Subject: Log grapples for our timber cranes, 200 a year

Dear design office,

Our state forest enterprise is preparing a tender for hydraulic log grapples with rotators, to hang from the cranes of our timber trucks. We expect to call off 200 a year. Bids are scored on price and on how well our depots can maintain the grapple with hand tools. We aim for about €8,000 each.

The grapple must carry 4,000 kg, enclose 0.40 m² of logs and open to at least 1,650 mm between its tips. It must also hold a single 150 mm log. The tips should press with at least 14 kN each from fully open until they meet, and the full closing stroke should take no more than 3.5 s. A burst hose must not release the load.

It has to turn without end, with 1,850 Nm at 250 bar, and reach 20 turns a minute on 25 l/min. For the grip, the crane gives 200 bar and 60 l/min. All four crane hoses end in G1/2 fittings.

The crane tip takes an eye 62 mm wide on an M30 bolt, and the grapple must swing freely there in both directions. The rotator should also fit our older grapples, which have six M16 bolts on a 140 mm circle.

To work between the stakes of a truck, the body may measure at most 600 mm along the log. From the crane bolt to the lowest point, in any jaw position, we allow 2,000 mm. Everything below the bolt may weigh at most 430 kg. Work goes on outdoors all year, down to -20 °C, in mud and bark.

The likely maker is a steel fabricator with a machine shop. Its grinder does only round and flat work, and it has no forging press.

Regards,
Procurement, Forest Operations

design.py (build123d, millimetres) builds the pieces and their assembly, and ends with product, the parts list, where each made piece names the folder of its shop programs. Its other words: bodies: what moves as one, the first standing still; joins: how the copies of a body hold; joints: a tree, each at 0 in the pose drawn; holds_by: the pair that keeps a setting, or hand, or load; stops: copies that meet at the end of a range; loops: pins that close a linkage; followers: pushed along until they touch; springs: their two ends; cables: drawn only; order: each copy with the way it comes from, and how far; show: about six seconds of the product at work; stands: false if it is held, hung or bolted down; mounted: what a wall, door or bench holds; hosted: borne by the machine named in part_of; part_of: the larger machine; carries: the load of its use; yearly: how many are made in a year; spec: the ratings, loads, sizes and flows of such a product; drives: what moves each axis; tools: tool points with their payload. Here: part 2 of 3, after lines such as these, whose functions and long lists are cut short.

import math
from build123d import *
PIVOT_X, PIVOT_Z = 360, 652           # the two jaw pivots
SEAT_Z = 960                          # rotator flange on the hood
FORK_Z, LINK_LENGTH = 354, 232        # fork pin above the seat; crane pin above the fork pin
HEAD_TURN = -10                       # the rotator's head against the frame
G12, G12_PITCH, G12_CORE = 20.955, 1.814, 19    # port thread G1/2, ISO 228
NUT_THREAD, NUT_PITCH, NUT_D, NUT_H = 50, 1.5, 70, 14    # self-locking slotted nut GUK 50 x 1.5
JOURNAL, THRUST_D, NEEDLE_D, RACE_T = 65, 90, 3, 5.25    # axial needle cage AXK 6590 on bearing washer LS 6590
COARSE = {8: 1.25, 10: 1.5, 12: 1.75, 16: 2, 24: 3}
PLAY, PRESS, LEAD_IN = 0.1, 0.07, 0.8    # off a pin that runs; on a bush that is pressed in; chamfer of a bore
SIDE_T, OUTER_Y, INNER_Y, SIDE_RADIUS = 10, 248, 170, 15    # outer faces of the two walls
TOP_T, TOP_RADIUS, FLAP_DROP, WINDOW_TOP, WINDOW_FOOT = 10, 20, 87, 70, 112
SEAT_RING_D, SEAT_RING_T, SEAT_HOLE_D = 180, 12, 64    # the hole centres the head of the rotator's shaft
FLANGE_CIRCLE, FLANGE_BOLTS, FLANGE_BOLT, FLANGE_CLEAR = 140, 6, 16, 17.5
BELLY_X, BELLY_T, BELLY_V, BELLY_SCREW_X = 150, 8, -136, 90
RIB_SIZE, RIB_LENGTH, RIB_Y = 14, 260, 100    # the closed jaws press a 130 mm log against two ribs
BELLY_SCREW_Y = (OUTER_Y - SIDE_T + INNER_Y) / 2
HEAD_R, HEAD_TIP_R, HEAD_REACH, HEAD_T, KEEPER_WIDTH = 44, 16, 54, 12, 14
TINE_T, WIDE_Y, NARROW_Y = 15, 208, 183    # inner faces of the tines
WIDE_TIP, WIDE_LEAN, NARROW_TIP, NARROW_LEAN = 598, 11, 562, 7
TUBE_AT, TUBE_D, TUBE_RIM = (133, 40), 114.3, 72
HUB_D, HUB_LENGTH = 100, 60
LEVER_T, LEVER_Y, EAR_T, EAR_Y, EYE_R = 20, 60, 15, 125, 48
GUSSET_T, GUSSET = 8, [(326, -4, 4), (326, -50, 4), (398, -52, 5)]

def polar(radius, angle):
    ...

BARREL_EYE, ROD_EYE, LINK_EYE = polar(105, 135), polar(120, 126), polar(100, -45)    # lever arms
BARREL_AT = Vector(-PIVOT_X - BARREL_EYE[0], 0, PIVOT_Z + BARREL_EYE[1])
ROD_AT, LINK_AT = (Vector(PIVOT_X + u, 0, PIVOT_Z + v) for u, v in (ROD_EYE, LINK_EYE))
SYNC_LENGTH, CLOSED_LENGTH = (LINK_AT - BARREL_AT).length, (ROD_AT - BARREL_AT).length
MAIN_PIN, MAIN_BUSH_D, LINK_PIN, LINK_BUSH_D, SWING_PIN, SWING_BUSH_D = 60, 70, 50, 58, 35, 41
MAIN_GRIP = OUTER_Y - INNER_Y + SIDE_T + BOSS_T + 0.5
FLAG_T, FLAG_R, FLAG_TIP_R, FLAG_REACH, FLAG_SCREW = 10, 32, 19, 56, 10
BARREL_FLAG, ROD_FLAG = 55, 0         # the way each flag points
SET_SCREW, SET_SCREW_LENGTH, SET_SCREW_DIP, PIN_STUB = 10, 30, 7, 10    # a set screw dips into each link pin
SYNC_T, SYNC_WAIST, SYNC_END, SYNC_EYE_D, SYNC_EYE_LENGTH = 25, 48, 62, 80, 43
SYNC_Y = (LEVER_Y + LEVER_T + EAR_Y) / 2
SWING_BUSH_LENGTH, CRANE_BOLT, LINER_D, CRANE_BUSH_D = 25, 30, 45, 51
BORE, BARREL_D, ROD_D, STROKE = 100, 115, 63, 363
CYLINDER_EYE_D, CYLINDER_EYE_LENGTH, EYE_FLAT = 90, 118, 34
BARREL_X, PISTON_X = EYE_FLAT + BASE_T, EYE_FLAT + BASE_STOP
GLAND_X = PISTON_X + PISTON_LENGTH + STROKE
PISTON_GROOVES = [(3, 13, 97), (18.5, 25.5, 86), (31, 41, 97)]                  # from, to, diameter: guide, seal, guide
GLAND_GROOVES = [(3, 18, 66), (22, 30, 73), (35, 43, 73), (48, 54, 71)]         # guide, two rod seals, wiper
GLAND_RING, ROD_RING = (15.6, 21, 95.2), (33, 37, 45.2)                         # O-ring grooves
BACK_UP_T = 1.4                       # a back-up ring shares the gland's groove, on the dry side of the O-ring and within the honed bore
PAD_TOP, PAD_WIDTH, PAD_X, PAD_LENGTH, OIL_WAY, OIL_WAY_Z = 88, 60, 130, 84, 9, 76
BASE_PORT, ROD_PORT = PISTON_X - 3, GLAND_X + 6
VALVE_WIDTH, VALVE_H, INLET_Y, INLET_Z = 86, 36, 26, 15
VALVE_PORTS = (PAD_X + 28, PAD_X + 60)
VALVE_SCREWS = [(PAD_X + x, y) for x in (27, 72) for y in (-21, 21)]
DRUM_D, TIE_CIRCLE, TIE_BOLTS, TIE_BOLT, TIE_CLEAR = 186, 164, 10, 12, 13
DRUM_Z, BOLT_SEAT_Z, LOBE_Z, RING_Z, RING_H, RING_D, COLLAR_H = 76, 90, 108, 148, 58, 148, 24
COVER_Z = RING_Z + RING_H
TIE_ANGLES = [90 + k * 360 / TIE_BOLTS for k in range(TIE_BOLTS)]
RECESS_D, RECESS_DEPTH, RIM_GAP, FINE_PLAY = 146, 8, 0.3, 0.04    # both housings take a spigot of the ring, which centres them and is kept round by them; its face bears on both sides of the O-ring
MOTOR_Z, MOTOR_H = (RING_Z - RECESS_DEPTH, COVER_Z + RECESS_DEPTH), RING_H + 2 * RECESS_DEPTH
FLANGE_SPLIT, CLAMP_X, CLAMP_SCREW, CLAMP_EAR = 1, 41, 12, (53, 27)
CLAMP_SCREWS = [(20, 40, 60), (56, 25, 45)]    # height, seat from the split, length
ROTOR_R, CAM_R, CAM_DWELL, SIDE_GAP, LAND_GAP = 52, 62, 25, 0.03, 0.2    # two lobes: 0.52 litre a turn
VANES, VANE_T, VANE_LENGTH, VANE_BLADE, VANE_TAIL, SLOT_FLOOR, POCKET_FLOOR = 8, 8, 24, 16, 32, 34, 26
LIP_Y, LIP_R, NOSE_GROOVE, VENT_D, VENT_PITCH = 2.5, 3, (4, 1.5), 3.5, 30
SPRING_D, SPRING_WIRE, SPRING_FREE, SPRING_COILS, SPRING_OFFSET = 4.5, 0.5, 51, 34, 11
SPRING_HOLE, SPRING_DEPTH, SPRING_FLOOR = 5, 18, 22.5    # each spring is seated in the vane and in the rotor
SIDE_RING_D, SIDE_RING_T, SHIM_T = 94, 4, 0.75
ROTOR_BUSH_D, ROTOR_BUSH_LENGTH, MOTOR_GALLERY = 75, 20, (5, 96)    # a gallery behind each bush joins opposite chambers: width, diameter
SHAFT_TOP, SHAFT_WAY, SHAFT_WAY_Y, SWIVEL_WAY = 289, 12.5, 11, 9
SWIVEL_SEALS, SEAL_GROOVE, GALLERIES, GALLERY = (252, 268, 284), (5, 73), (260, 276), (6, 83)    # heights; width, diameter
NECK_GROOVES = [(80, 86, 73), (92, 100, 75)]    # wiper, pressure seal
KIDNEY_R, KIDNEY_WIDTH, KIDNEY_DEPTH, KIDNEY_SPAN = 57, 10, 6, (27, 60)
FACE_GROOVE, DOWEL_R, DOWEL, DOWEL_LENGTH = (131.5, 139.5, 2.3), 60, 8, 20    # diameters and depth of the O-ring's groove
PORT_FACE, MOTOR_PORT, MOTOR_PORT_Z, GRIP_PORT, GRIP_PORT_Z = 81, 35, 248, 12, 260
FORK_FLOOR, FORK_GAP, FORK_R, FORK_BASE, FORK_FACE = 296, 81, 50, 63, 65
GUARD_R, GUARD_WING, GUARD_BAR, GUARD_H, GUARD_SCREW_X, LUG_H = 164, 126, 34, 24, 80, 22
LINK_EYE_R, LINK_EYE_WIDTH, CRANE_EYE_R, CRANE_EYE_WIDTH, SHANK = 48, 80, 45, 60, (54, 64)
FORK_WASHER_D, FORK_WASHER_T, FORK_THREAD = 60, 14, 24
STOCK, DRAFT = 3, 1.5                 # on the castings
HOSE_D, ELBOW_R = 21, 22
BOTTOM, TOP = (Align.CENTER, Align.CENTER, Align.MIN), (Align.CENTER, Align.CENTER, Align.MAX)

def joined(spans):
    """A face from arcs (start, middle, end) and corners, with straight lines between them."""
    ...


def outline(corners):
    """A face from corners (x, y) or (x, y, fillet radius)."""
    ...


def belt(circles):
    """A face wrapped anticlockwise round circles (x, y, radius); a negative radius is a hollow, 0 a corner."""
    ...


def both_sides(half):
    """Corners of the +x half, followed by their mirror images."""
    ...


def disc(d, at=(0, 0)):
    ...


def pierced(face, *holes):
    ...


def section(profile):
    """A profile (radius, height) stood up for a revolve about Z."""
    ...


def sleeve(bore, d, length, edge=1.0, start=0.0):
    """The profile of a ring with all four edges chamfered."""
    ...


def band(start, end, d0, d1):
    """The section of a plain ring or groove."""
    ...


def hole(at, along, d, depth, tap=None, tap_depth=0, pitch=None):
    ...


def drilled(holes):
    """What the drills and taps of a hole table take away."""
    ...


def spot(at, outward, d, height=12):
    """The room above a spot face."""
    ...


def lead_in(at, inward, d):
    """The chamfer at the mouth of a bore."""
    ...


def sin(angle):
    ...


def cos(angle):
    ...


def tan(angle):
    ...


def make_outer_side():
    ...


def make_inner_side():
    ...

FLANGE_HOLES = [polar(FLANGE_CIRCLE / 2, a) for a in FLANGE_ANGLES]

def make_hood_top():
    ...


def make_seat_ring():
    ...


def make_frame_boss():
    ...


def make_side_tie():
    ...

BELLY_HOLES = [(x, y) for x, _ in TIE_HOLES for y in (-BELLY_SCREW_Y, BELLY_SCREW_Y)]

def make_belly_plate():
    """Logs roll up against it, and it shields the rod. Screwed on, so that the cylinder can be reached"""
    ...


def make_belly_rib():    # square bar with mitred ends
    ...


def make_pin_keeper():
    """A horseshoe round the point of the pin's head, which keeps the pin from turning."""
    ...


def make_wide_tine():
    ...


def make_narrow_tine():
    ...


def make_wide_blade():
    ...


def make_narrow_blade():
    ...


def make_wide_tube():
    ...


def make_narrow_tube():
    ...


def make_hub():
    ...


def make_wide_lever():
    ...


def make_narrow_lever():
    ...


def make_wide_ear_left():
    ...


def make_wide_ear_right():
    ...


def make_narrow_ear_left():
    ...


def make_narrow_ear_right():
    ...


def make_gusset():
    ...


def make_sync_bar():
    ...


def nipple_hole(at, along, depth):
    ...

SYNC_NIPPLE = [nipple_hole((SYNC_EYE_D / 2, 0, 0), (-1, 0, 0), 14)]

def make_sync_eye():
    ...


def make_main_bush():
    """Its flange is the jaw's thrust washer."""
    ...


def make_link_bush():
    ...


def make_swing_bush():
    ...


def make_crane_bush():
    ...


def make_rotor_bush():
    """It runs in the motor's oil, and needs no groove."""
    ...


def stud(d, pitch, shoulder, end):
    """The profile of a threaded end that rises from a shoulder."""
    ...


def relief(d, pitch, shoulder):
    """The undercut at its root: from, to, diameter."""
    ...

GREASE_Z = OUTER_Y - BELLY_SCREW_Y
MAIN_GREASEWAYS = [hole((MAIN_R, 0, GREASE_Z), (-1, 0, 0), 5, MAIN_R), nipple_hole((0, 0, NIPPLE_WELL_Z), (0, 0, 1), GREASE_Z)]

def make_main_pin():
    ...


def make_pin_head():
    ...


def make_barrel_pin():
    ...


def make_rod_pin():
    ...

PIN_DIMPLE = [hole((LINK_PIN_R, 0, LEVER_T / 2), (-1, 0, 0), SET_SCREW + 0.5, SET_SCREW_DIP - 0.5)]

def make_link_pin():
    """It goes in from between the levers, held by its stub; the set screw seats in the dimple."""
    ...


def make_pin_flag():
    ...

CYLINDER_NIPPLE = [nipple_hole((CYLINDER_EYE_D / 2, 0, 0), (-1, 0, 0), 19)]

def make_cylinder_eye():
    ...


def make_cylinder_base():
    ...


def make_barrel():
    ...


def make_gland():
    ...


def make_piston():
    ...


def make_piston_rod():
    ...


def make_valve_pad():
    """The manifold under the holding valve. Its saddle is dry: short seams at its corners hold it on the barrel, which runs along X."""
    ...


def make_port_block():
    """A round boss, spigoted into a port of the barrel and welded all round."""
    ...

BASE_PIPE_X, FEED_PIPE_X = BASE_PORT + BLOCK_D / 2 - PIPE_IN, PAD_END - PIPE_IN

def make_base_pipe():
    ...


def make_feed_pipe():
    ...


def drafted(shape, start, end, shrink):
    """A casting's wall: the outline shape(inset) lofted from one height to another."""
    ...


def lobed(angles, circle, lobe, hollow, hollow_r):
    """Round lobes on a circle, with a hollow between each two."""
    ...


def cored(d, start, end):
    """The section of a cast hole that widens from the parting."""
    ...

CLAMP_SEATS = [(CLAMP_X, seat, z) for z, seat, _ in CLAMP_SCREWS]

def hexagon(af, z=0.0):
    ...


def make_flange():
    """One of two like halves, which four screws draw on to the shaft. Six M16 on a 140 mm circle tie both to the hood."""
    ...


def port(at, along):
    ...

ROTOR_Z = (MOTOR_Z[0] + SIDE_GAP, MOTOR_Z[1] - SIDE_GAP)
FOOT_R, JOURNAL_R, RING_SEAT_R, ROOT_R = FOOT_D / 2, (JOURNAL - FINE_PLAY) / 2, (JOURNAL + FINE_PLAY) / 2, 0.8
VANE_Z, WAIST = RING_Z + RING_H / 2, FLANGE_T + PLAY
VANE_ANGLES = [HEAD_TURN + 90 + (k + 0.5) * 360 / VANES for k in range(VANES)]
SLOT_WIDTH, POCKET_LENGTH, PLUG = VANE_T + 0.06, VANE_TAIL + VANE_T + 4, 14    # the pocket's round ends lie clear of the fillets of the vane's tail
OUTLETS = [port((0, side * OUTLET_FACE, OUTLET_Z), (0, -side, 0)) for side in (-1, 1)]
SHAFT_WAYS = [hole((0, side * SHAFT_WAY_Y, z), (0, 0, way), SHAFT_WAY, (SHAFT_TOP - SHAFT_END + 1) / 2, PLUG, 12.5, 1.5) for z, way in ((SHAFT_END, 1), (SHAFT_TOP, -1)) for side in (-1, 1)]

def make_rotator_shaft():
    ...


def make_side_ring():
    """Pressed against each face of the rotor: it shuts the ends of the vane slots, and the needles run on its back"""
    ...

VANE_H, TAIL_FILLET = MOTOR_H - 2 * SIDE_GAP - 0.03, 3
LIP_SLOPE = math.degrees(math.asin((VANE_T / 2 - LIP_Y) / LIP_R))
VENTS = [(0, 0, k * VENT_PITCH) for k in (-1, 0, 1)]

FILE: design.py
def make_vane():
    """Its nose, at the origin, has two lips. The groove between them is vented to its root, so the oil presses it neither in nor out"""
    with BuildPart() as vane:
        lip = lambda side, angles: tuple(Vector(LIP_R * (cos(a) - 1), side * (LIP_Y + LIP_R * sin(a))) for a in angles)
        arcs = (LIP_SLOPE, LIP_SLOPE / 2, 0)
        extrude(joined([(Vector(-VANE_LENGTH, -VANE_T / 2),), lip(-1, arcs), lip(1, arcs[::-1]), (Vector(-VANE_LENGTH, VANE_T / 2),)]), VANE_H / 2, both=True)
        for side in (-1, 1):
            shoulder = [(-VANE_BLADE, side * VANE_TAIL / 2, TAIL_FILLET), (-VANE_BLADE, side * VANE_H), (-2 * VANE_LENGTH, side * VANE_H), (-2 * VANE_LENGTH, side * VANE_TAIL / 2)]
            extrude(section(shoulder), VANE_T, both=True, mode=Mode.SUBTRACT)
        Box(2 * NOSE_GROOVE[1], NOSE_GROOVE[0], 2 * VANE_H, mode=Mode.SUBTRACT)
        add([spot(at, (-1, 0, 0), VENT_D, VANE_LENGTH) for at in VENTS], mode=Mode.SUBTRACT)
        add([spot((-VANE_LENGTH, 0, side * SPRING_OFFSET), (1, 0, 0), SPRING_HOLE, SPRING_DEPTH) for side in (-1, 1)], mode=Mode.SUBTRACT)
    return vane.part


LAND_R = ROTOR_R + LAND_GAP
NOSE_IN, NOSE_OUT = (LIP_R + math.sqrt((r - LIP_R) ** 2 - LIP_Y ** 2) for r in (LAND_R, CAM_R))    # where a vane's nose stands when both lips touch
VANE_REACH = [NOSE_IN if abs(sin(a - HEAD_TURN)) > cos(CAM_DWELL) else NOSE_OUT for a in VANE_ANGLES]
SPRING_IN, SPRING_OUT = (reach - VANE_LENGTH + SPRING_DEPTH - SPRING_FLOOR for reach in (NOSE_IN, NOSE_OUT))


def vane_spring(length):
    with BuildPart() as spring:
        extrude(pierced(disc(SPRING_D), disc(SPRING_D - 2 * SPRING_WIRE)), length)
    return spring.part


def make_vane_spring():    # as it sits in a lobe
    return vane_spring(SPRING_OUT)


def make_vane_spring_at_land():    # the same spring as it sits at a land
    return vane_spring(SPRING_IN)


BLEND_R = (LAND_R - CAM_R * cos(90 - 2 * CAM_DWELL)) / (1 - cos(90 - 2 * CAM_DWELL))    # from a ramp into a lobe


def cam_bore():
    """Two lobes on X and two lands on Y. Each is round over more than the pitch of the vanes, so that a vane always seals in it; straight ramps join them."""
    arc = lambda r, a, b, centre=(0, 0): tuple(Vector(centre) + Vector(polar(r, c)) for c in (a, (a + b) / 2, b))
    spans = []
    for land in (90, 270):
        rise, fall = land + 90 - CAM_DWELL, land + 90 + CAM_DWELL
        spans += [arc(LAND_R, land - CAM_DWELL, land + CAM_DWELL), arc(BLEND_R, land + CAM_DWELL, rise, polar(CAM_R - BLEND_R, rise)),
                  arc(CAM_R, rise, fall), arc(BLEND_R, fall, land + 180 - CAM_DWELL, polar(CAM_R - BLEND_R, fall))]
    return joined(spans)


DOWELS, DOWEL_SLIP = [(0, -DOWEL_R), (0, DOWEL_R)], 0.05
RING_DOWELS = [hole((*p, z), (0, 0, way), DOWEL + DOWEL_SLIP, DOWEL_LENGTH / 2 + 1) for z, way in ((0, 1), (MOTOR_H, -1)) for p in DOWELS]
RING_SPIGOT_R, RING_SHOULDER = (RECESS_D - FINE_PLAY) / 2, RECESS_DEPTH + RIM_GAP
RING_END = [(RING_SPIGOT_R - 0.5, 0), (RING_SPIGOT_R, 0.5), (RING_SPIGOT_R, RING_SHOULDER), (RING_D / 2, RING_SHOULDER)]


def make_stator_ring():
    """Drawn as the tie bolts clamp it. The cam's edges stay sharp, because they seal."""
    with BuildPart() as ring:
        revolve(section([(0, 0), *RING_END, *((r, MOTOR_H - z) for r, z in reversed(RING_END)), (0, MOTOR_H)]), Axis.Z)
        extrude(cam_bore(), MOTOR_H, mode=Mode.SUBTRACT)
        add(drilled(RING_DOWELS), mode=Mode.SUBTRACT)
    return ring.part


TIE_HOLES_AT = [polar(TIE_CIRCLE / 2, a) for a in TIE_ANGLES]
KIDNEYS = [(land + side * KIDNEY_SPAN[0], land + side * KIDNEY_SPAN[1]) for land in (90, 270) for side in (-1, 1)]
FEED_D, CROSS_FEED, CROSS_ANGLE, NECK_BORE = 7, 6, 52, JOURNAL + 0.2
# Depths from a housing's motor face. Loose shims behind the bearing washers centre the rotor, with 0.01 of end play; they are chosen by gauging the open housings.
THRUST_DEPTH = SIDE_RING_T + NEEDLE_D + RACE_T + SHIM_T - SIDE_GAP
BUSH_DEPTH, GALLERY_DEPTH = THRUST_DEPTH + ROTOR_BUSH_LENGTH, THRUST_DEPTH + ROTOR_BUSH_LENGTH / 2
MOTOR_BORE = [(RECESS_D / 2 + LEAD_IN, -RECESS_DEPTH), (RECESS_D / 2, LEAD_IN - RECESS_DEPTH), (RECESS_D / 2, 0), (SIDE_RING_D / 2 + PLAY, 0), (SIDE_RING_D / 2 + PLAY, SIDE_RING_T + 0.5),
              (THRUST_D / 2 + PLAY, SIDE_RING_T + 0.5), (THRUST_D / 2 + PLAY, THRUST_DEPTH), (ROTOR_BUSH_D / 2 + LEAD_IN, THRUST_DEPTH), (ROTOR_BUSH_D / 2, THRUST_DEPTH + LEAD_IN),
              (ROTOR_BUSH_D / 2, BUSH_DEPTH), (NECK_BORE / 2, BUSH_DEPTH)]


def motor_dowels(z, way):
    return [hole((*p, z), (0, 0, way), DOWEL, DOWEL_LENGTH / 2) for p in DOWELS]


def cross_feeds(z, way, side):
    """From the two opposite kidneys of one line to the gallery behind the bush."""
    ends = [(Vector(*polar(KIDNEY_R - 1, a), z + way * (KIDNEY_DEPTH - 2)), Vector(*polar(MOTOR_GALLERY[1] / 2 - 1.5, a), z + way * GALLERY_DEPTH)) for a in (90 + side * CROSS_ANGLE, 270 + side * CROSS_ANGLE)]
    return [hole(a, b - a, CROSS_FEED, (b - a).length) for a, b in ends]


def motor_face(z, way, end):
    """What both housings have toward the ring: recess, O-ring groove, kidneys, the room for the thrust bearing, the bush's seat with its gallery, and the bore on to its end."""
    at = lambda depth: z + way * depth
    turned_rooms = [section([(0, at(-RECESS_DEPTH)), *((r, at(depth)) for r, depth in MOTOR_BORE), (NECK_BORE / 2, end), (0, end)]),
                    band(at(GALLERY_DEPTH - MOTOR_GALLERY[0] / 2), at(GALLERY_DEPTH + MOTOR_GALLERY[0] / 2), JOURNAL, MOTOR_GALLERY[1]), band(z, at(FACE_GROOVE[2]), *FACE_GROOVE[:2])]
    rooms = [Solid.revolve(room, 360, Axis.Z) for room in turned_rooms]
    for a, b in KIDNEYS:
        with BuildSketch(Plane.XY.offset(z)) as kidney:
            SlotArc(Edge.make_three_point_arc(*(polar(KIDNEY_R, c) for c in (a, (a + b) / 2, b))), KIDNEY_WIDTH)
        rooms.append(Solid.extrude(kidney.sketch.faces()[0], (0, 0, way * KIDNEY_DEPTH)))
    return rooms + drilled(motor_dowels(z, way))


NECK_CORE, HEAD_NOTCH = 56, 22


def lower_housing_casting():
    with BuildPart() as casting:
        r = DRUM_D / 2
        revolve(section([(0, DRUM_Z - STOCK), (r + 0.5, DRUM_Z - STOCK), (r - 0.3, LOBE_Z), (0, LOBE_Z)]), Axis.Z)
        bosses = lobed(TIE_ANGLES, TIE_CIRCLE / 2 - 1, 11.5, 90, 12.5)
        add(drafted(bosses, LOBE_Z - 1, RING_Z + STOCK, 1))
        revolve(cored(NECK_CORE, DRUM_Z - STOCK, RING_Z + STOCK), Axis.Z, mode=Mode.SUBTRACT)
    return casting.part


LOWER_FEEDS = cross_feeds(MOTOR_Z[0], -1, 1)


def make_lower_housing():
    with BuildPart() as housing:
        add(lower_housing_casting())
        split(bisect_by=Plane.XY.offset(DRUM_Z), keep=Keep.TOP)
        split(bisect_by=Plane.XY.offset(RING_Z), keep=Keep.BOTTOM)
        add([*motor_face(MOTOR_Z[0], -1, DRUM_Z), *drilled(LOWER_FEEDS)], mode=Mode.SUBTRACT)
        for start, end, d in NECK_GROOVES:
            revolve(band(start, end, JOURNAL, d), Axis.Z, mode=Mode.SUBTRACT)
        with Locations(*TIE_HOLES_AT):
            Hole(TIE_CLEAR / 2, RING_Z)
        with BuildSketch(Plane.XY.offset(DRUM_Z)):
            with PolarLocations(TIE_CIRCLE / 2 + 10, TIE_BOLTS, TIE_ANGLES[0]):
                SlotCenterToCenter(20, HEAD_NOTCH)
        extrude(amount=BOLT_SEAT_Z - DRUM_Z, mode=Mode.SUBTRACT)
    return housing.part


COLLAR_Z = COVER_Z + COLLAR_H


def upper_housing_casting():
    with BuildPart() as casting:
        top = FORK_Z + FORK_R
        revolve(section([(0, COLLAR_Z - 2), (86, COLLAR_Z - 2), (83, 280, 20), (77, FORK_FLOOR + 4, 20), (73, top + 2), (0, top + 2)]), Axis.Z)
        side = belt([(-FORK_BASE, COLLAR_Z - 2, 0), (FORK_BASE, COLLAR_Z - 2, 0), (0, FORK_Z, FORK_R)])
        extrude(Plane.XZ * side, DRUM_D, both=True, mode=Mode.INTERSECT)
        gap = lambda z: FORK_GAP / 2 - STOCK + (z - FORK_Z) * tan(1.2)
        ears = [(95, COLLAR_Z - 2), (95, 268), (FORK_FACE + 3, FORK_FLOOR + 4, 15), (FORK_FACE + 0.7, top + 2), (gap(top + 2), top + 2), (gap(FORK_FLOOR), FORK_FLOOR + STOCK, FORK_FILLET - STOCK)]
        extrude(Plane.YZ * outline(both_sides(ears)), DRUM_D, both=True, mode=Mode.INTERSECT)
        revolve(section([(0, COVER_Z - STOCK), (DRUM_D / 2, COVER_Z - STOCK), (DRUM_D / 2 - 0.7, COLLAR_Z, 2), (0, COLLAR_Z)]), Axis.Z)
    return casting.part


PORT_ANGLES = [(270 - MOTOR_PORT, MOTOR_PORT_Z), (270 - GRIP_PORT, GRIP_PORT_Z), (270 + GRIP_PORT, GRIP_PORT_Z), (270 + MOTOR_PORT, MOTOR_PORT_Z)]
PORTS = [port((*polar(PORT_FACE, a), z), (*polar(-1, a), 0)) for a, z in PORT_ANGLES]
PORT_SPOT, FORK_SPOT, SWIVEL_TOP, FORK_FILLET = 32, FORK_WASHER_D + 6, SHAFT_TOP + 1, 10


def grip_way(angle, gallery):
    """From the floor of a grip port to its gallery."""
    start, end = Vector(*polar(PORT_FACE - 9, angle), GRIP_PORT_Z), Vector(*polar(GALLERY[1] / 2, angle), gallery)
    return hole(start, end - start, SWIVEL_WAY, (end - start).length)


UPPER_WAYS = [*(grip_way(a, z) for (a, _), z in zip(PORT_ANGLES[1:3], GALLERIES)), *(hole(p["at"], p["along"], SWIVEL_WAY, PORT_FACE - KIDNEY_R + 3) for p in PORTS[::3]), *cross_feeds(MOTOR_Z[1], 1, -1),
              hole((FORK_BASE, 0, SHAFT_TOP), (-1, 0, 0), 3, FORK_BASE - JOURNAL / 2 + 2)]    # the last drains the room above the top seal
UPPER_FEEDS = [hole((*polar(KIDNEY_R, a), MOTOR_Z[1]), (0, 0, 1), FEED_D, z - MOTOR_Z[1]) for a, z in PORT_ANGLES[::3]]
TIE_THREADS = [hole((*p, COVER_Z), (0, 0, 1), 10.2, 19.5, TIE_BOLT, 16.8) for p in TIE_HOLES_AT]
STOP_R, STOP_NOTCH = 25.5, 13.5    # a screw's head in a notch keeps the fork pin from turning
STOP_THREAD = [hole((0, FORK_FACE, FORK_Z - STOP_R), (0, -1, 0), 6.8, 16.5, 8, 14)]
GUARD_THREADS = [hole((side * GUARD_SCREW_X, 0, COLLAR_Z), (0, 0, -1), 8.5, 18, 10, 15.5) for side in (-1, 1)]


def make_upper_housing():
    """The fork is milled inside, for an 80 mm link on a 35 mm pin; the four ports are G1/2."""
    with BuildPart() as housing:
        add(upper_housing_casting())
        split(bisect_by=Plane.XY.offset(COVER_Z), keep=Keep.TOP)
        add(motor_face(MOTOR_Z[1], 1, SWIVEL_TOP), mode=Mode.SUBTRACT)
        for heights, (width, d) in ((SWIVEL_SEALS, SEAL_GROOVE), (GALLERIES, GALLERY)):
            for z in heights:
                revolve(band(z - width / 2, z + width / 2, JOURNAL, d), Axis.Z, mode=Mode.SUBTRACT)
        extrude(Plane.YZ * outline(both_sides([(FORK_GAP / 2, FORK_FLOOR, FORK_FILLET), (FORK_GAP / 2, FORK_Z + 2 * FORK_R)])), DRUM_D, both=True, mode=Mode.SUBTRACT)
        add([spot(p["at"], -Vector(p["along"]), PORT_SPOT) for p in PORTS] + [spot((0, side * FORK_FACE, FORK_Z), (0, side, 0), FORK_SPOT) for side in (-1, 1)], mode=Mode.SUBTRACT)
        add(drilled(PORTS + UPPER_WAYS + UPPER_FEEDS + TIE_THREADS + GUARD_THREADS + STOP_THREAD), mode=Mode.SUBTRACT)
        with Locations(Plane((0, 0, FORK_Z), z_dir=(0, 1, 0))):
            Hole(SWING_PIN / 2)
        add([lead_in((0, side * FORK_FACE, FORK_Z), (0, -side, 0), SWING_PIN) for side in (-1, 1)], mode=Mode.SUBTRACT)
    return housing.part


def guard_plan(inset):
    """A bow in front of the ports, on two arms."""
    front = GUARD_R + 12 - inset
    return outline(both_sides([(92 - inset / 8, 18 - inset / 8, 6), (106 - inset / 2, -45, 60), (GUARD_WING + 14 - 1.3 * inset, -108, 16 - inset / 2), (64 - inset / 4, -front + 10, 130)]))


def guard_seat():
    """The room for the housing's collar, under the lugs."""
    with BuildPart() as room:
        Cylinder(DRUM_D / 2 + 1, GUARD_H, align=BOTTOM)
        Box(2 * GUARD_WING, 44, GUARD_H, align=BOTTOM)
    return room.part


def hose_guard_casting():
    with BuildPart() as casting:
        add([drafted(guard_plan, 0, 7, 0.3), Solid.make_loft([(Pos(0, 0, z) * guard_plan(inset)).outer_wire() for z, inset in ((7, 0.3), (GUARD_H, 14))], ruled=True)])
        for side in (-1, 1):
            foot, crown = ([(side * x, y, 5) for x, y in corners] for corners in (((60, 16), (90, 16), (99, -58), (60, -58)), ((62, 14), (89, 14), (92, -22), (62, -22))))
            loft([Pos(0, 0, GUARD_H - 1) * outline(foot), Pos(0, 0, GUARD_H + LUG_H) * outline(crown)], ruled=True)
        window = lambda grow: outline(both_sides([(FORK_BASE + 2 + grow, 30), (FORK_BASE + 2 + grow, -50, 10), (GUARD_WING - 24 + grow, -98, 10), (52, GUARD_BAR - GUARD_R - grow, 100)]))
        add(drafted(window, 0, GUARD_H + LUG_H, 2), mode=Mode.SUBTRACT)
        add(guard_seat(), mode=Mode.SUBTRACT)
    return casting.part


GUARD_HOLES = [hole((side * GUARD_SCREW_X, 0, GUARD_H + LUG_H), (0, 0, -1), 11, LUG_H + 1) for side in (-1, 1)]


def make_hose_guard():
    with BuildPart() as guard:
        add(hose_guard_casting())
        add(drilled(GUARD_HOLES), mode=Mode.SUBTRACT)
    return guard.part


def swing_link_casting():
    """The lower eye lies along Y, the crane's eye along X."""
    with BuildPart() as casting:
        half = LINK_EYE_WIDTH / 2 + STOCK
        revolve(outline([(0, -half), (LINK_EYE_R - 1, -half, 4), (LINK_EYE_R, 0), (LINK_EYE_R - 1, half, 4), (0, half)]), Axis.Y)
        waist = lambda x, y: outline(both_sides([(x - 1, -y, 7), (x, 0), (x - 1, y, 7)]))
        x, y = SHANK[0] / 2, SHANK[1] / 2
        loft([Pos(0, 0, z) * waist(x, y + flare) for z, flare in ((0, 0), (LINK_LENGTH - 60, 0), (LINK_LENGTH - 20, 7))], ruled=True)
        loft([Pos(0, 0, z) * Face(Wire([Edge.make_ellipse(a, b)])) for z, a, b in ((0, 46, 30), (35, 42, 27), (70, 35, 21), (100, 25, 13))])
        half, reach = CRANE_EYE_WIDTH / 2 + STOCK + 1, CRANE_EYE_R + 1
        with BuildPart():
            revolve(Pos(0, 0, LINK_LENGTH) * Rot(-90, 0, 0) * outline([(-half - 1, 0), (half + 1, 0), (half + 1, CRANE_EYE_R, 8), (-half - 1, CRANE_EYE_R, 8)]), Axis((0, 0, LINK_LENGTH), (1, 0, 0)))
            lean = half - reach * tan(DRAFT)
            extrude(outline(both_sides([(lean, -reach), (half, 0), (lean, reach)])), LINK_LENGTH + reach, mode=Mode.INTERSECT)
    return casting.part


LINK_EYES = [(Vector(), Vector(0, 1, 0), LINK_EYE_WIDTH, LINK_EYE_R, SWING_BUSH_D), (Vector(0, 0, LINK_LENGTH), Vector(1, 0, 0), CRANE_EYE_WIDTH, CRANE_EYE_R, CRANE_BUSH_D)]
NIPPLE_RISE = 30
NIPPLE_WAY = Vector(cos(NIPPLE_RISE), 0, -sin(NIPPLE_RISE))
LINK_NIPPLES = [nipple_hole((0, 2 - CRANE_EYE_R, LINK_LENGTH), (0, 1, 0), 20), nipple_hole(NIPPLE_WAY * (4 - LINK_EYE_R), NIPPLE_WAY, 26)]


def make_swing_link():
    with BuildPart() as link:
        add(swing_link_casting())
        for centre, axis, width, r, d in LINK_EYES:
            for outward in (axis, -axis):
                add([spot(centre + outward * width / 2, outward, 2 * r + 4), lead_in(centre + outward * width / 2, -outward, d)], mode=Mode.SUBTRACT)
            with Locations(Plane(centre, z_dir=axis)):
                Hole(d / 2)
        add([spot(h["at"], -Vector(h["along"]), 16) for h in LINK_NIPPLES] + drilled(LINK_NIPPLES), mode=Mode.SUBTRACT)
    return link.part


LINER_R, LINER_END, LINER_COLLAR = (LINER_D - PLAY) / 2, CRANE_EYE_WIDTH / 2 + 1, (CRANE_BUSH_D / 2 - 1, CRANE_EYE_WIDTH / 2 - SWING_BUSH_LENGTH - 0.3)
LINER_HALF = [(LINER_R - 0.5, LINER_END), (LINER_R, LINER_END - 0.5), (LINER_R, LINER_COLLAR[1]), LINER_COLLAR]


def make_eye_liner():
    """The boom tip's M30 bolt clamps it with 260 kN, 330 MPa on its ends, and the link swings on it."""
    with BuildPart() as liner:
        half = [(CRANE_BOLT / 2 + PLAY, LINER_END), *LINER_HALF]
        revolve(section([*half, *((r, -z) for r, z in reversed(half))]), Axis.Z)
    return liner.part


FORK_GRIP = 2 * FORK_FACE + 0.5    # the washer seats on the pin's shoulder, so the nut can't squeeze the fork
FORK_END, FORK_HEAD = FORK_GRIP + FORK_WASHER_T + 32, (FORK_WASHER_D, 12)
FORK_PIN_PROFILE = [(0, -FORK_HEAD[1]), (FORK_HEAD[0] / 2 - 1.5, -FORK_HEAD[1]), (FORK_HEAD[0] / 2, 1.5 - FORK_HEAD[1]), (FORK_HEAD[0] / 2, 0), ((SWING_PIN - PLAY) / 2, 0), ((SWING_PIN - PLAY) / 2, FORK_GRIP - 1),
                    ((SWING_PIN - PLAY) / 2 - 1, FORK_GRIP), *stud(FORK_THREAD, COARSE[FORK_THREAD], FORK_GRIP, FORK_END), (0, FORK_END)]
FORK_RELIEF = relief(FORK_THREAD, COARSE[FORK_THREAD], FORK_GRIP)


def make_fork_pin():
    with BuildPart() as pin:
        revolve(section(FORK_PIN_PROFILE), Axis.Z)
        revolve(band(*FORK_RELIEF, FORK_THREAD + 1), Axis.Z, mode=Mode.SUBTRACT)
        with BuildSketch():
            with Locations((0, -STOP_R - 10)):
                SlotCenterToCenter(20, STOP_NOTCH, rotation=90)
        extrude(amount=-FORK_HEAD[1], mode=Mode.SUBTRACT)
    return pin.part


FORK_WASHER = sleeve(FORK_THREAD + 1, FORK_WASHER_D, FORK_WASHER_T, 1.5)


def make_fork_washer():
    with BuildPart() as washer:
        revolve(section(FORK_WASHER), Axis.Z)
    return washer.part


# ================================================================ bought parts
def cap_screw(d, length):
    with BuildPart() as screw:
        head = {8: 13, 10: 16, 12: 18, 16: 24}[d] / 2
        revolve(section([(0, -length), (d / 2 - 0.6, -length), (d / 2, 0.6 - length), (d / 2, 0), (head, 0), (head, 0.9 * d), (head - 0.1 * d, d), (0, d)]), Axis.Z)
        extrude(hexagon({8: 6, 10: 8, 12: 10, 16: 14}[d], 0.45 * d), d, mode=Mode.SUBTRACT)
    return screw.part


def countersunk_screw(d, length):
    with BuildPart() as screw:
        revolve(section([(0, -length), (0.4 * d, -length), (d / 2, 0.1 * d - length), (d / 2, -0.62 * d), (1.12 * d, 0), (0, 0)]), Axis.Z)
        extrude(hexagon({10: 6, 12: 8}[d]), -0.44 * d, mode=Mode.SUBTRACT)
    return screw.part


def set_screw(d, length):
    with BuildPart() as screw:
        revolve(section([(0, -length), (d / 2 - 0.6, -length), (d / 2, 0.6 - length), (d / 2, 0), (0, 0)]), Axis.Z)
        extrude(hexagon(d / 2), -11.7, mode=Mode.SUBTRACT)
    return screw.part


def lock_nut_m24():
    with BuildPart() as nut:
        extrude(hexagon(36), 28.7)
        revolve(section([(12, 0), (18, 0), (21, 2.4), (21, 19.1), (18, 21.5), (16.9, 21.5), (16.9, 26.2), (14.4, 28.7), (12, 28.7)]), Axis.Z, mode=Mode.INTERSECT)
    return nut.part


def slotted_nut():
    with BuildPart() as nut:
        revolve(section([(NUT_THREAD / 2, 0), (NUT_D / 2, 0), (NUT_D / 2, NUT_H - 3), (NUT_D / 2 - 4.5, NUT_H), (NUT_THREAD / 2, NUT_H)]), Axis.Z)
        with PolarLocations(NUT_D / 2, 4):
            Box(5, 6, 3 * NUT_H, mode=Mode.SUBTRACT)
    return nut.part


def turned(profile):
    with BuildPart() as piece:
        revolve(section(profile), Axis.Z)
    return piece.part


def plain_ring(bore, d, t):
    with BuildPart() as ring:
        extrude(pierced(disc(d), disc(bore)), t)
    return ring.part


def seal(start, end, groove, face, lip=0.0):
    """A ring in its groove; a lip stands that much into the face that it seals on."""
    way, a, b = math.copysign(1, face - groove), start + 0.2, end - 0.2
    ridge = [(face / 2 - way * 0.3, b), (face / 2 + way * lip, (a + b) / 2), (face / 2 - way * 0.3, a)] if lip else [(face / 2, b), (face / 2, a)]
    return turned([(groove / 2, a), (groove / 2, b), *ridge])


def guide_ring(start, end, groove, face):
    with BuildPart() as ring:
        add(seal(start, end, groove, face))
        Box(BORE, 2, 2 * end, align=(Align.MIN, Align.CENTER, Align.CENTER), mode=Mode.SUBTRACT)
    return ring.part


def o_ring(bore, cord):
    with BuildPart() as ring:
        Torus((bore + cord) / 2, cord / 2)
    return ring.part


def plug(d, length):
    with BuildPart() as screw:
        Cylinder(d / 2, length, align=TOP)
        extrude(hexagon(d / 2), -length / 2, mode=Mode.SUBTRACT)
    return screw.part


def grease_nipple():
    with BuildPart() as nipple:
        revolve(section([(0, -5.5), (4, -5.5), (4, 0), (2.4, 0), (2.4, 6), (3.25, 7.5), (3.25, 8.5), (2, 10.5), (0, 10.5)]), Axis.Z)
        extrude(hexagon(9), 4)
    return nipple.part


ADAPTER_HEX, STUD, LONG_SHANK = 9, 12, 58


def adapter(shank=0.0):
    with BuildPart() as fitting:
        with Locations((0, 0, -STUD)):
            Cylinder(G12 / 2, 2 * STUD + shank + ADAPTER_HEX, align=BOTTOM)
        if shank:
            Cylinder(13, shank, align=BOTTOM)
        extrude(hexagon(27, shank), ADAPTER_HEX)
        Hole(6)
    return fitting.part


NUT_LENGTH, NUT_GRIP = 20, 10


def elbow_end(straight, angle):
    """Where a swept tube ends, in the frame of its swivel nut; it bends toward +X."""
    return Plane((ELBOW_R * (1 - cos(angle)), 0, NUT_LENGTH + straight + ELBOW_R * sin(angle)), x_dir=(cos(angle), 0, -sin(angle)), z_dir=(sin(angle), 0, cos(angle)))


FERRULE = [(5, 0), (7.5, 0), (7.5, 4), (11, 4), (13, 7), (13, 42), (HOSE_D / 2, 42), (HOSE_D / 2, 12), (5, 12)]
COUPLER = [(5, 0), (7.5, 0), (7.5, 6), (11, 6), (11, 11), (9, 12), (9, 15), (11.5, 16), (11.5, 26), (8.5, 50), (8, 60), (5, 60)]
ROTATOR_ELBOW, VALVE_ELBOW, SUPPLY_ELBOW = (2, 90), (2, 35), (2, 83)    # straight, angle


def swept_fitting(straight, angle, tip):
    with BuildPart() as fitting:
        extrude(hexagon(26), NUT_LENGTH - 2)
        Cylinder(7.5, NUT_LENGTH + straight, align=BOTTOM)
        Cylinder(G12 / 2, NUT_GRIP, align=BOTTOM, mode=Mode.SUBTRACT)
        Hole(5)
        revolve(Pos(0, 0, NUT_LENGTH + straight) * pierced(disc(15), disc(10)), Axis((ELBOW_R, 0, NUT_LENGTH + straight), (0, 1, 0)), angle)
        add(elbow_end(straight, angle) * Solid.revolve(section(tip), 360, Axis.Z))
    return fitting.part


VALVE_INLETS = [port((PAD_X, side * INLET_Y, INLET_Z), (1, 0, 0)) for side in (-1, 1)]


def holding_valve():
    with BuildPart() as valve:
        with Locations((PAD_X + PAD_LENGTH / 2, 0)):
            Box(PAD_LENGTH, VALVE_WIDTH, VALVE_H, align=BOTTOM)
        extrude(Plane((PAD_X + PAD_LENGTH, 0, VALVE_H / 2), z_dir=(1, 0, 0)) * hexagon(30), 20)
        with Locations(*VALVE_SCREWS):
            Hole(4.5)
        for x in VALVE_PORTS:
            add([spot((x, 0, 0), (0, 0, 1), 16.4, 1.5), spot((x, 0, 0), (0, 0, 1), OIL_WAY, 12)], mode=Mode.SUBTRACT)
        add([spot(h["at"], h["along"], G12, 15) for h in VALVE_INLETS], mode=Mode.SUBTRACT)
    return valve.part


# ================================================================ places
def frame_at(origin, x_dir, z_dir):
    return Location(Plane(origin, x_dir=x_dir, z_dir=z_dir))


SIDES = [Rot(0, 0, a) * frame_at((0, 0, PIVOT_Z), (1, 0, 0), (0, -1, 0)) for a in (180, 0)]    # near, far: Z points inward
WIDE, NARROW = (side * Pos(PIVOT_X, 0) for side in SIDES)
JAWS = ((WIDE, WIDE_Y), (NARROW, NARROW_Y))
FLIP = Rot(180, 0, 0)
PINS = [jaw * turn * Pos(0, 0, -OUTER_Y) * Rot(0, 0, 180) for jaw in (WIDE, NARROW) for turn in (Location(), FLIP)]    # Z runs into the frame, X to its middle
HUBS = [pin * Pos(0, 0, GREASE_Z - HUB_LENGTH / 2) for pin in PINS]
MAIN_BUSHES = [pin * Pos(0, 0, GREASE_Z) * turn * Pos(0, 0, HUB_LENGTH / 2) for pin in PINS for turn in (FLIP, Location())]
LEVER_PINS = [WIDE * Pos(*BARREL_EYE, -EAR_Y - EAR_T) * Rot(0, 0, BARREL_FLAG), NARROW * Pos(*ROD_EYE, -LEVER_Y - LEVER_T) * Rot(0, 0, ROD_FLAG)]
LINK_PINS = [NARROW * Pos(*LINK_EYE) * Rot(0, 0, -90) * turn * Pos(0, 0, LEVER_Y) for turn in (Location(), FLIP)]
SYNCS = [frame_at((BARREL_AT + LINK_AT) / 2 + Vector(0, side * SYNC_Y, 0), LINK_AT - BARREL_AT, (0, -1, 0)) for side in (-1, 1)]
SYNC_EYES = [link * Rot(0, 0, a) * Pos(SYNC_LENGTH / 2, 0) for link in SYNCS for a in (180, 0)]
RAM_WAY = (ROD_AT - BARREL_AT).normalized()

RAM = frame_at(BARREL_AT, RAM_WAY, RAM_WAY.cross(Vector(0, 1, 0)))    # X along the cylinder, Z up
RAM_EYES = [RAM * frame_at((0, 0, 0), (-1, 0, 0), (0, 1, 0)), RAM * frame_at((CLOSED_LENGTH, 0, 0), (1, 0, 0), (0, 1, 0))]
VALVE = RAM * Pos(0, 0, PAD_TOP)
SEAT = Pos(0, 0, SEAT_Z)
HEAD = SEAT * Rot(0, 0, HEAD_TURN)
LINK = HEAD * Pos(0, 0, FORK_Z)
FORK = LINK * frame_at((0, FORK_FACE, 0), (1, 0, 0), (0, -1, 0))
VANE_PLACES = [SEAT * Rot(0, 0, a) * Pos(reach, 0, VANE_Z) for a, reach in zip(VANE_ANGLES, VANE_REACH)]
SPRING_PLACES = [[SEAT * Rot(0, 0, a) * frame_at((SPRING_FLOOR, 0, VANE_Z + side * SPRING_OFFSET), (0, 1, 0), (1, 0, 0)) for side in (-1, 1)] for a in VANE_ANGLES]
ROTOR_FACES = [SEAT * Pos(0, 0, ROTOR_Z[0]) * FLIP, SEAT * Pos(0, 0, ROTOR_Z[1])]    # Z points away from the rotor
FLANGES = [SEAT * Rot(0, 0, a) for a in (180, 0)]
CLAMP_PLACES = [[half * Location(Plane(seat, z_dir=(0, 1, 0))) for half in FLANGES] for seat in CLAMP_SEATS]
PORT_BLOCKS = [RAM * Pos(BASE_PORT, 0), RAM * Pos(ROD_PORT, 0) * Rot(0, 0, 180)]


def along_ram(x, z=0.0):
    return RAM * frame_at((x, 0, z), (0, 1, 0), (1, 0, 0))


def mouth(frame, h, x_dir=None):
    """The place of what is screwed into a hole."""
    return frame * Location(Plane(h["at"], x_dir=x_dir, z_dir=-Vector(h["along"])))


def blade_place(jaw, tip, lean):
    return jaw * frame_at((tip, -PIVOT_Z, 0), (0, 0, 1), (-cos(lean), sin(lean), 0))


SUPPLY_PORTS = [mouth(HEAD, p, (0, 0, 1)) for p in PORTS]
VALVE_MOUTHS = [mouth(VALVE, p, (0, 0, 1)) for p in VALVE_INLETS]
OUTLET_MOUTHS = [mouth(SEAT, p, (-1, 0, 0)) for p in OUTLETS]
ON_ADAPTER = Pos(0, 0, ADAPTER_HEX + STUD - NUT_GRIP)
ROTATOR_ENDS, VALVE_ENDS = [m * Pos(0, 0, LONG_SHANK) * ON_ADAPTER for m in OUTLET_MOUTHS], [m * ON_ADAPTER for m in VALVE_MOUTHS]
NIPPLES = [*(mouth(pin, MAIN_GREASEWAYS[1]) for pin in PINS), *(mouth(eye, SYNC_NIPPLE[0]) for eye in SYNC_EYES), *(mouth(eye, CYLINDER_NIPPLE[0]) for eye in RAM_EYES), *(mouth(LINK, h) for h in LINK_NIPPLES)]
SWING_BUSHES, CRANE_BUSHES = ([LINK * Location(Plane(centre + outward * (width / 2 - SWING_BUSH_LENGTH), z_dir=outward)) for outward in (-axis, axis)] for centre, axis, width, _, _ in LINK_EYES)
SET_SCREWS = [mouth(pin, PIN_DIMPLE[0]) * Pos(0, 0, SET_SCREW_LENGTH - SET_SCREW_DIP) for pin in LINK_PINS]

if __name__ == "__main__":
    outer_side, inner_side, frame_boss, side_tie, pin_keeper = make_outer_side(), make_inner_side(), make_frame_boss(), make_side_tie(), make_pin_keeper()
    wide_tine, narrow_tine, wide_lever, narrow_lever, hub, gusset = make_wide_tine(), make_narrow_tine(), make_wide_lever(), make_narrow_lever(), make_hub(), make_gusset()
    main_pin, pin_head, link_pin, pin_flag, belly_rib, port_block = make_main_pin(), make_pin_head(), make_link_pin(), make_pin_flag(), make_belly_rib(), make_port_block()
    main_bush, link_bush, swing_bush, sync_bar, sync_eye, cylinder_eye = make_main_bush(), make_link_bush(), make_swing_bush(), make_sync_bar(), make_sync_eye(), make_cylinder_eye()
    vane, spring_out, spring_in, side_ring = make_vane(), make_vane_spring(), make_vane_spring_at_land(), make_side_ring()
    rotor_bush, crane_bush, flange = make_rotor_bush(), make_crane_bush(), make_flange()
    belly_screw, flag_screw, valve_screw, tie_bolt = countersunk_screw(12, 25), countersunk_screw(FLAG_SCREW, 25), cap_screw(8, 45), cap_screw(TIE_BOLT, 130)
    flange_bolt, guard_screw, locknut, nipple = cap_screw(FLANGE_BOLT, 45), cap_screw(10, 35), slotted_nut(), grease_nipple()
    lower_clamp_screw, upper_clamp_screw = (cap_screw(CLAMP_SCREW, length) for _, _, length in CLAMP_SCREWS)
    pin_screw, needle_cage = set_screw(SET_SCREW, SET_SCREW_LENGTH), plain_ring(JOURNAL + 0.2, THRUST_D - 0.4, NEEDLE_D)
    bearing_washer, shim = plain_ring(JOURNAL + 0.4, THRUST_D, RACE_T), plain_ring(JOURNAL + 1, THRUST_D, SHIM_T)
    dowel = turned([(0, 0), (3.2, 0), (4, 0.8), (4, DOWEL_LENGTH - 0.8), (3.2, DOWEL_LENGTH), (0, DOWEL_LENGTH)])
    swivel_seal = seal(-SEAL_GROOVE[0] / 2, SEAL_GROOVE[0] / 2, SEAL_GROOVE[1], 2 * JOURNAL_R, 0.5)
    piston_guide, rod_seal = guide_ring(0, 10, PISTON_GROOVES[0][2], BORE - 0.06), seal(0, 8, GLAND_GROOVES[1][2], ROD_D, 0.6)
    face_ring, valve_ring, shaft_plug, short_adapter, long_adapter = o_ring(134, 3), o_ring(12, 2), plug(PLUG, 10), adapter(), adapter(LONG_SHANK)
    dust_cap = turned([(G12 / 2, 0), (13.5, 0), (13.5, 3), (12.5, 3), (12.5, 13, 2), (0, 13), (0, NUT_GRIP), (G12 / 2, NUT_GRIP)])
    nipple_cap = turned([(2.4, 4.5), (6.5, 4.5), (6, 13, 3), (0, 13), (0, 10.5), (2, 10.5), (3.25, 8.5), (3.25, 7.5), (2.4, 6)])
    rotator_end, valve_end, supply_elbow = swept_fitting(*ROTATOR_ELBOW, FERRULE), swept_fitting(*VALVE_ELBOW, FERRULE), swept_fitting(*SUPPLY_ELBOW, COUPLER)
    assembly = Compound(children=[
        *[side * Pos(0, 0, -OUTER_Y) * outer_side for side in SIDES],  # Outer side
        *[side * Pos(0, 0, -INNER_Y) * inner_side for side in SIDES],  # Inner side
        SEAT * FLIP * make_hood_top(),  # Hood top-1
        SEAT * FLIP * Pos(0, 0, TOP_T) * make_seat_ring(),  # Seat ring-1
        *[Pos(0, side * BELLY_SCREW_Y, PIVOT_Z + BELLY_V) * side_tie for side in (-1, 1)],  # Side tie
        *[pin * Pos(0, 0, OUTER_Y - INNER_Y + SIDE_T) * frame_boss for pin in PINS],  # Frame boss
        *[pin * Pos(0, 0, -HEAD_T) * pin_keeper for pin in PINS],  # Pin keeper
        Pos(0, 0, PIVOT_Z + BELLY_V - BELLY_T) * make_belly_plate(),  # Belly plate-1
        *[Pos(0, side * RIB_Y, PIVOT_Z + BELLY_V - BELLY_T) * belly_rib for side in (-1, 1)],  # Belly rib
        *[Pos(x, y, PIVOT_Z + BELLY_V - BELLY_T + 0.05) * FLIP * belly_screw for x, y in BELLY_HOLES],  # Belly screw
        *[WIDE * Pos(0, 0, w) * wide_tine for w in (WIDE_Y, -WIDE_Y - TINE_T)],  # Wide tine
        *[NARROW * Pos(0, 0, w) * narrow_tine for w in (NARROW_Y, -NARROW_Y - TINE_T)],  # Narrow tine
        blade_place(WIDE, WIDE_TIP, WIDE_LEAN) * make_wide_blade(),  # Wide blade-1
        blade_place(NARROW, NARROW_TIP, NARROW_LEAN) * make_narrow_blade(),  # Narrow blade-1
        WIDE * Pos(*TUBE_AT) * make_wide_tube(),  # Wide tube-1
        NARROW * Pos(*TUBE_AT) * make_narrow_tube(),  # Narrow tube-1
        *[WIDE * Pos(0, 0, w) * wide_lever for w in (LEVER_Y, -LEVER_Y - LEVER_T)],  # Wide lever
        *[NARROW * Pos(0, 0, w) * narrow_lever for w in (LEVER_Y, -LEVER_Y - LEVER_T)],  # Narrow lever
        WIDE * Pos(0, 0, EAR_Y) * make_wide_ear_left(),  # Wide ear left-1
        WIDE * Pos(0, 0, -EAR_Y) * make_wide_ear_right(),  # Wide ear right-1
        NARROW * Pos(0, 0, EAR_Y) * make_narrow_ear_left(),  # Narrow ear left-1
        NARROW * Pos(0, 0, -EAR_Y) * make_narrow_ear_right(),  # Narrow ear right-1
        *[jaw * Pos(0, 0, w) * gusset for jaw, y in JAWS for w in (y - GUSSET_T, -y)],  # Gusset
        *[place * hub for place in HUBS],  # Hub
        *[place * main_bush for place in MAIN_BUSHES],  # Main bush
        *[pin * main_pin for pin in PINS],  # Main pin
        *[pin * Pos(0, 0, -HEAD_T) * pin_head for pin in PINS],  # Pin head
        *[pin * Pos(0, 0, MAIN_GRIP) * locknut for pin in PINS],  # Locknut
        LEVER_PINS[0] * make_barrel_pin(),  # Barrel pin-1
        LEVER_PINS[1] * make_rod_pin(),  # Rod pin-1
        *[pin * link_pin for pin in LINK_PINS],  # Link pin
        *[place * pin_screw for place in SET_SCREWS],  # Set screw
        *[pin * Pos(0, 0, -FLAG_T) * pin_flag for pin in LEVER_PINS],  # Pin flag
        *[pin * Pos(FLAG_REACH, 0, 0.05 - FLAG_T) * FLIP * flag_screw for pin in LEVER_PINS],  # Flag screw
        *[link * Pos(0, 0, -SYNC_T / 2) * sync_bar for link in SYNCS],  # Sync bar
        *[eye * sync_eye for eye in SYNC_EYES],  # Sync eye
        *[place * link_bush for place in (*(eye * Pos(0, 0, -SYNC_EYE_LENGTH / 2) for eye in SYNC_EYES), *(eye * turn * Pos(0, 0, CYLINDER_EYE_LENGTH / 2 - SYNC_EYE_LENGTH) for eye in RAM_EYES for turn in (Location(), FLIP)))],  # Link bush
        *[eye * cylinder_eye for eye in RAM_EYES],  # Cylinder eye
        along_ram(EYE_FLAT) * make_cylinder_base(),  # Cylinder base-1
        along_ram(BARREL_X) * make_barrel(),  # Barrel-1
        RAM * make_valve_pad(),  # Valve pad-1
        *[place * port_block for place in PORT_BLOCKS],  # Port block
        along_ram(BASE_PIPE_X, OIL_WAY_Z) * make_base_pipe(),  # Base pipe-1
        along_ram(FEED_PIPE_X, OIL_WAY_Z) * make_feed_pipe(),  # Feed pipe-1
        along_ram(GLAND_X) * make_gland(),  # Gland-1
        along_ram(PISTON_X) * make_piston(),  # Piston-1
        along_ram(PISTON_X + 1) * make_piston_rod(),  # Piston rod-1
        along_ram(PISTON_X) * seal(*PISTON_GROOVES[1], BORE, 0.8),  # Piston seal-1
        *[along_ram(PISTON_X + start) * piston_guide for start, _, _ in PISTON_GROOVES[::2]],  # Piston guide
        along_ram(GLAND_X) * guide_ring(*GLAND_GROOVES[0], ROD_D + 0.1),  # Rod guide-1
        *[along_ram(GLAND_X + start) * rod_seal for start, _, _ in GLAND_GROOVES[1:3]],  # Rod seal
        along_ram(GLAND_X) * seal(*GLAND_GROOVES[3], ROD_D, 0.5),  # Rod wiper-1
        along_ram(GLAND_X + (sum(GLAND_RING[:2]) - BACK_UP_T) / 2) * o_ring(95, 3),  # Gland O-ring-1
        along_ram(GLAND_X + GLAND_RING[1] - BACK_UP_T) * plain_ring(GLAND_RING[2], BORE, BACK_UP_T),  # Gland back-up ring-1
        along_ram(PISTON_X + 1 + sum(ROD_RING[:2]) / 2) * o_ring(45, 3),  # Piston O-ring-1
        VALVE * holding_valve(),  # Holding valve-1
        *[VALVE * Pos(x, 0, 0.75) * valve_ring for x in VALVE_PORTS],  # Valve O-ring
        *[VALVE * Pos(x, y, VALVE_H) * valve_screw for x, y in VALVE_SCREWS],  # Valve screw
        *[place * flange for place in FLANGES],  # Flange
        *[place * lower_clamp_screw for place in CLAMP_PLACES[0]],  # Lower clamp screw
        *[place * upper_clamp_screw for place in CLAMP_PLACES[1]],  # Upper clamp screw
        *[SEAT * Pos(*p, -TOP_T - SEAT_RING_T) * FLIP * flange_bolt for p in FLANGE_HOLES],  # Flange bolt
        SEAT * make_rotator_shaft(),  # Rotator shaft-1
        *[mouth(SEAT, h) * shaft_plug for h in SHAFT_WAYS],  # Shaft plug
        *[place * vane for place in VANE_PLACES],  # Vane
        *[place * spring_out for pair, reach in zip(SPRING_PLACES, VANE_REACH) if reach == NOSE_OUT for place in pair],  # Vane spring
        *[place * spring_in for pair, reach in zip(SPRING_PLACES, VANE_REACH) if reach == NOSE_IN for place in pair],  # Vane spring at land
        *[place * side_ring for place in ROTOR_FACES],  # Side ring
        *[place * Pos(0, 0, SIDE_RING_T) * needle_cage for place in ROTOR_FACES],  # Needle cage
        *[place * Pos(0, 0, SIDE_RING_T + NEEDLE_D) * bearing_washer for place in ROTOR_FACES],  # Bearing washer
        *[place * Pos(0, 0, SIDE_RING_T + NEEDLE_D + RACE_T) * shim for place in ROTOR_FACES],  # Bearing shim
        *[place * Pos(0, 0, SIDE_GAP + THRUST_DEPTH) * rotor_bush for place in ROTOR_FACES],  # Rotor bush
        HEAD * make_lower_housing(),  # Lower housing-1
        HEAD * Pos(0, 0, MOTOR_Z[0]) * make_stator_ring(),  # Stator ring-1
        HEAD * make_upper_housing(),  # Upper housing-1
        *[HEAD * Pos(*p, z - DOWEL_LENGTH / 2) * dowel for z in MOTOR_Z for p in DOWELS],  # Dowel
        *[HEAD * Pos(0, 0, z) * face_ring for z in (MOTOR_Z[0] - FACE_GROOVE[2] / 2, MOTOR_Z[1] + FACE_GROOVE[2] / 2)],  # Housing O-ring
        *[HEAD * Pos(0, 0, z) * swivel_seal for z in SWIVEL_SEALS],  # Swivel seal
        HEAD * seal(*NECK_GROOVES[0], 2 * JOURNAL_R, 0.5),  # Shaft wiper-1
        HEAD * seal(*NECK_GROOVES[1], 2 * JOURNAL_R, 0.6),  # Shaft seal-1
        *[HEAD * Pos(*p, BOLT_SEAT_Z) * FLIP * tie_bolt for p in TIE_HOLES_AT],  # Tie bolt
        HEAD * Pos(0, 0, COVER_Z) * make_hose_guard(),  # Hose guard-1
        *[HEAD * Pos(side * GUARD_SCREW_X, 0, COLLAR_Z + LUG_H) * guard_screw for side in (-1, 1)],  # Guard screw
        LINK * make_swing_link(),  # Swing link-1
        *[place * swing_bush for place in SWING_BUSHES],  # Swing bush
        *[place * crane_bush for place in CRANE_BUSHES],  # Crane bush
        LINK * Pos(0, 0, LINK_LENGTH) * Rot(0, 90, 0) * make_eye_liner(),  # Eye liner-1
        FORK * make_fork_pin(),  # Fork pin-1
        FORK * Pos(0, 0, FORK_GRIP) * make_fork_washer(),  # Fork washer-1
        FORK * Pos(0, 0, FORK_GRIP + FORK_WASHER_T) * lock_nut_m24(),  # Fork nut-1
        mouth(HEAD, STOP_THREAD[0]) * cap_screw(8, 12),  # Stop screw-1
        *[place * nipple for place in NIPPLES],  # Grease nipple
        *[place * nipple_cap for place in NIPPLES[-2:]],  # Nipple cap
        *[place * short_adapter for place in SUPPLY_PORTS + VALVE_MOUTHS],  # Adapter
        *[place * long_adapter for place in OUTLET_MOUTHS],  # Long adapter
        *[place * ON_ADAPTER * dust_cap for place in SUPPLY_PORTS[:2]],  # Dust cap
        *[place * ON_ADAPTER * supply_elbow for place in SUPPLY_PORTS[2:]],  # Supply elbow
        *[place * rotator_end for place in ROTATOR_ENDS],  # Rotator hose end
        *[place * valve_end for place in VALVE_ENDS],  # Valve hose end
    ])


# ================================================================ the product
def copies(name, *numbers):
    return [f"{name}-{n}" for n in numbers or (1,)]


def every(name, count):
    return copies(name, *range(1, count + 1))


def point(place, *at):
    return list((place * Pos(*at)).position)


def way(place, *direction):
    return list((place * Pos(*direction)).position - place.position)


def made(material, finish, *names):
    return {n: {"folder": n.lower().replace(" ", "_"), "material": material, "finish": finish} for n in names}


def thread(male, d, pitch, start, end):
    return {"male": male, "d": d, "pitch": pitch, "from": [0, 0, start], "to": [0, 0, end]}


def fitting(name, grams, *threads, finish="zinc steel"):
    return {"bought": name, "material": "free-cutting steel 11SMnPb30", "finish": finish, "grams": grams, "threads": list(threads)}


def soft(name, grams, material="TPU", finish="#1f5fa8 plastic"):
    return {"bought": name, "material": material, "finish": finish, "grams": grams}


def put(names, start=None, travel=None, **more):
    return {"put": [names] if isinstance(names, str) else names, **({"from": list(start), "travel": travel} if start else {}), **more}


def sprung_in(*names):
    """Outer rings are stretched over their land; inner ones are folded, and spring open in their groove"""
    return [{"put": [n], "in_place": "opened"} for n in names]


def welds(a, *others):
    return [[a, b, "weld"] for b in others]


BLACK, STEEL, PLATE = "gloss black paint", "steel", "structural steel S355"
SWIVEL_NUT = thread(False, G12, G12_PITCH, 0, NUT_GRIP)
PIECES = {
    **made(PLATE, BLACK, "Outer side", "Seat ring", "Side tie", "Frame boss", "Pin keeper", "Belly rib",
           "Wide ear left", "Wide ear right", "Narrow ear left", "Narrow ear right", "Gusset", "Hub", "Pin head", "Pin flag", "Sync bar",
           "Cylinder eye", "Cylinder base", "Barrel", "Valve pad", "Port block", "Base pipe", "Feed pipe"),
    **made("wear steel 450 HB", BLACK, "Wide blade", "Narrow blade", "Wide tine", "Narrow tine", "Wide tube", "Narrow tube", "Wide lever", "Narrow lever", "Belly plate", "Inner side", "Hood top", "Sync eye"),
    **made("phosphor bronze", "bronze", "Main bush", "Link bush", "Swing bush", "Crane bush", "Rotor bush"),
    **made("steel C45", STEEL, "Main pin", "Barrel pin", "Rod pin", "Link pin", "Piston"),
    **made("steel C45", "chrome", "Piston rod"),
    **made("steel C45", "zinc steel", "Gland", "Fork washer"),
    **made("alloy steel 42CrMo4", "zinc steel", "Fork pin", "Eye liner"),
    **made("alloy steel 42CrMo4", BLACK, "Rotator shaft", "Flange"),
    **made("tool steel O1", STEEL, "Vane"),
    **made("bearing steel 100Cr6", STEEL, "Side ring"),
    **made("wear steel 450 HB", BLACK, "Stator ring"),    # hard as sold, because the grinder cannot follow a quenched cam
    **made("ductile iron", BLACK, "Lower housing"),
    **made("cast steel", BLACK, "Upper housing", "Hose guard", "Swing link"),
    **made("spring steel", STEEL, "Vane spring", "Vane spring at land"),
    "Belly screw": {"bought": "ISO10642 M12x25"}, "Flag screw": {"bought": "ISO10642 M10x25"}, "Valve screw": {"bought": "ISO4762 M8x45"},
    "Flange bolt": {"bought": "ISO4762 M16x45", "finish": "blackened steel"}, "Tie bolt": {"bought": "ISO4762 M12x130", "finish": BLACK},    # both class 12.9
    "Guard screw": {"bought": "ISO4762 M10x35", "finish": BLACK}, "Fork nut": {"bought": "ISO7040 M24", "finish": "zinc steel"}, "Dowel": {"bought": "ISO2338 8x20"},
    "Lower clamp screw": {"bought": "ISO4762 M12x60", "finish": BLACK}, "Upper clamp screw": {"bought": "ISO4762 M12x45", "finish": BLACK},    # class 12.9, 130 N m
    "Stop screw": {"bought": "ISO4762 M8x12", "finish": "zinc steel"}, "Set screw": {"bought": "ISO4026 M10x30"},
    "Bearing shim": {"bought": "shim ring 66 x 90, 0.75 mm nominal, from a set in steps of 0.01", "material": "spring steel", "finish": STEEL, "grams": 17},
    "Housing O-ring": {"bought": "ORING 134x3", "material": "rubber NBR"}, "Valve O-ring": {"bought": "ORING 12x2", "material": "rubber NBR"},
    "Gland O-ring": {"bought": "ORING 95x3", "material": "rubber NBR"}, "Piston O-ring": {"bought": "ORING 45x3", "material": "rubber NBR"},
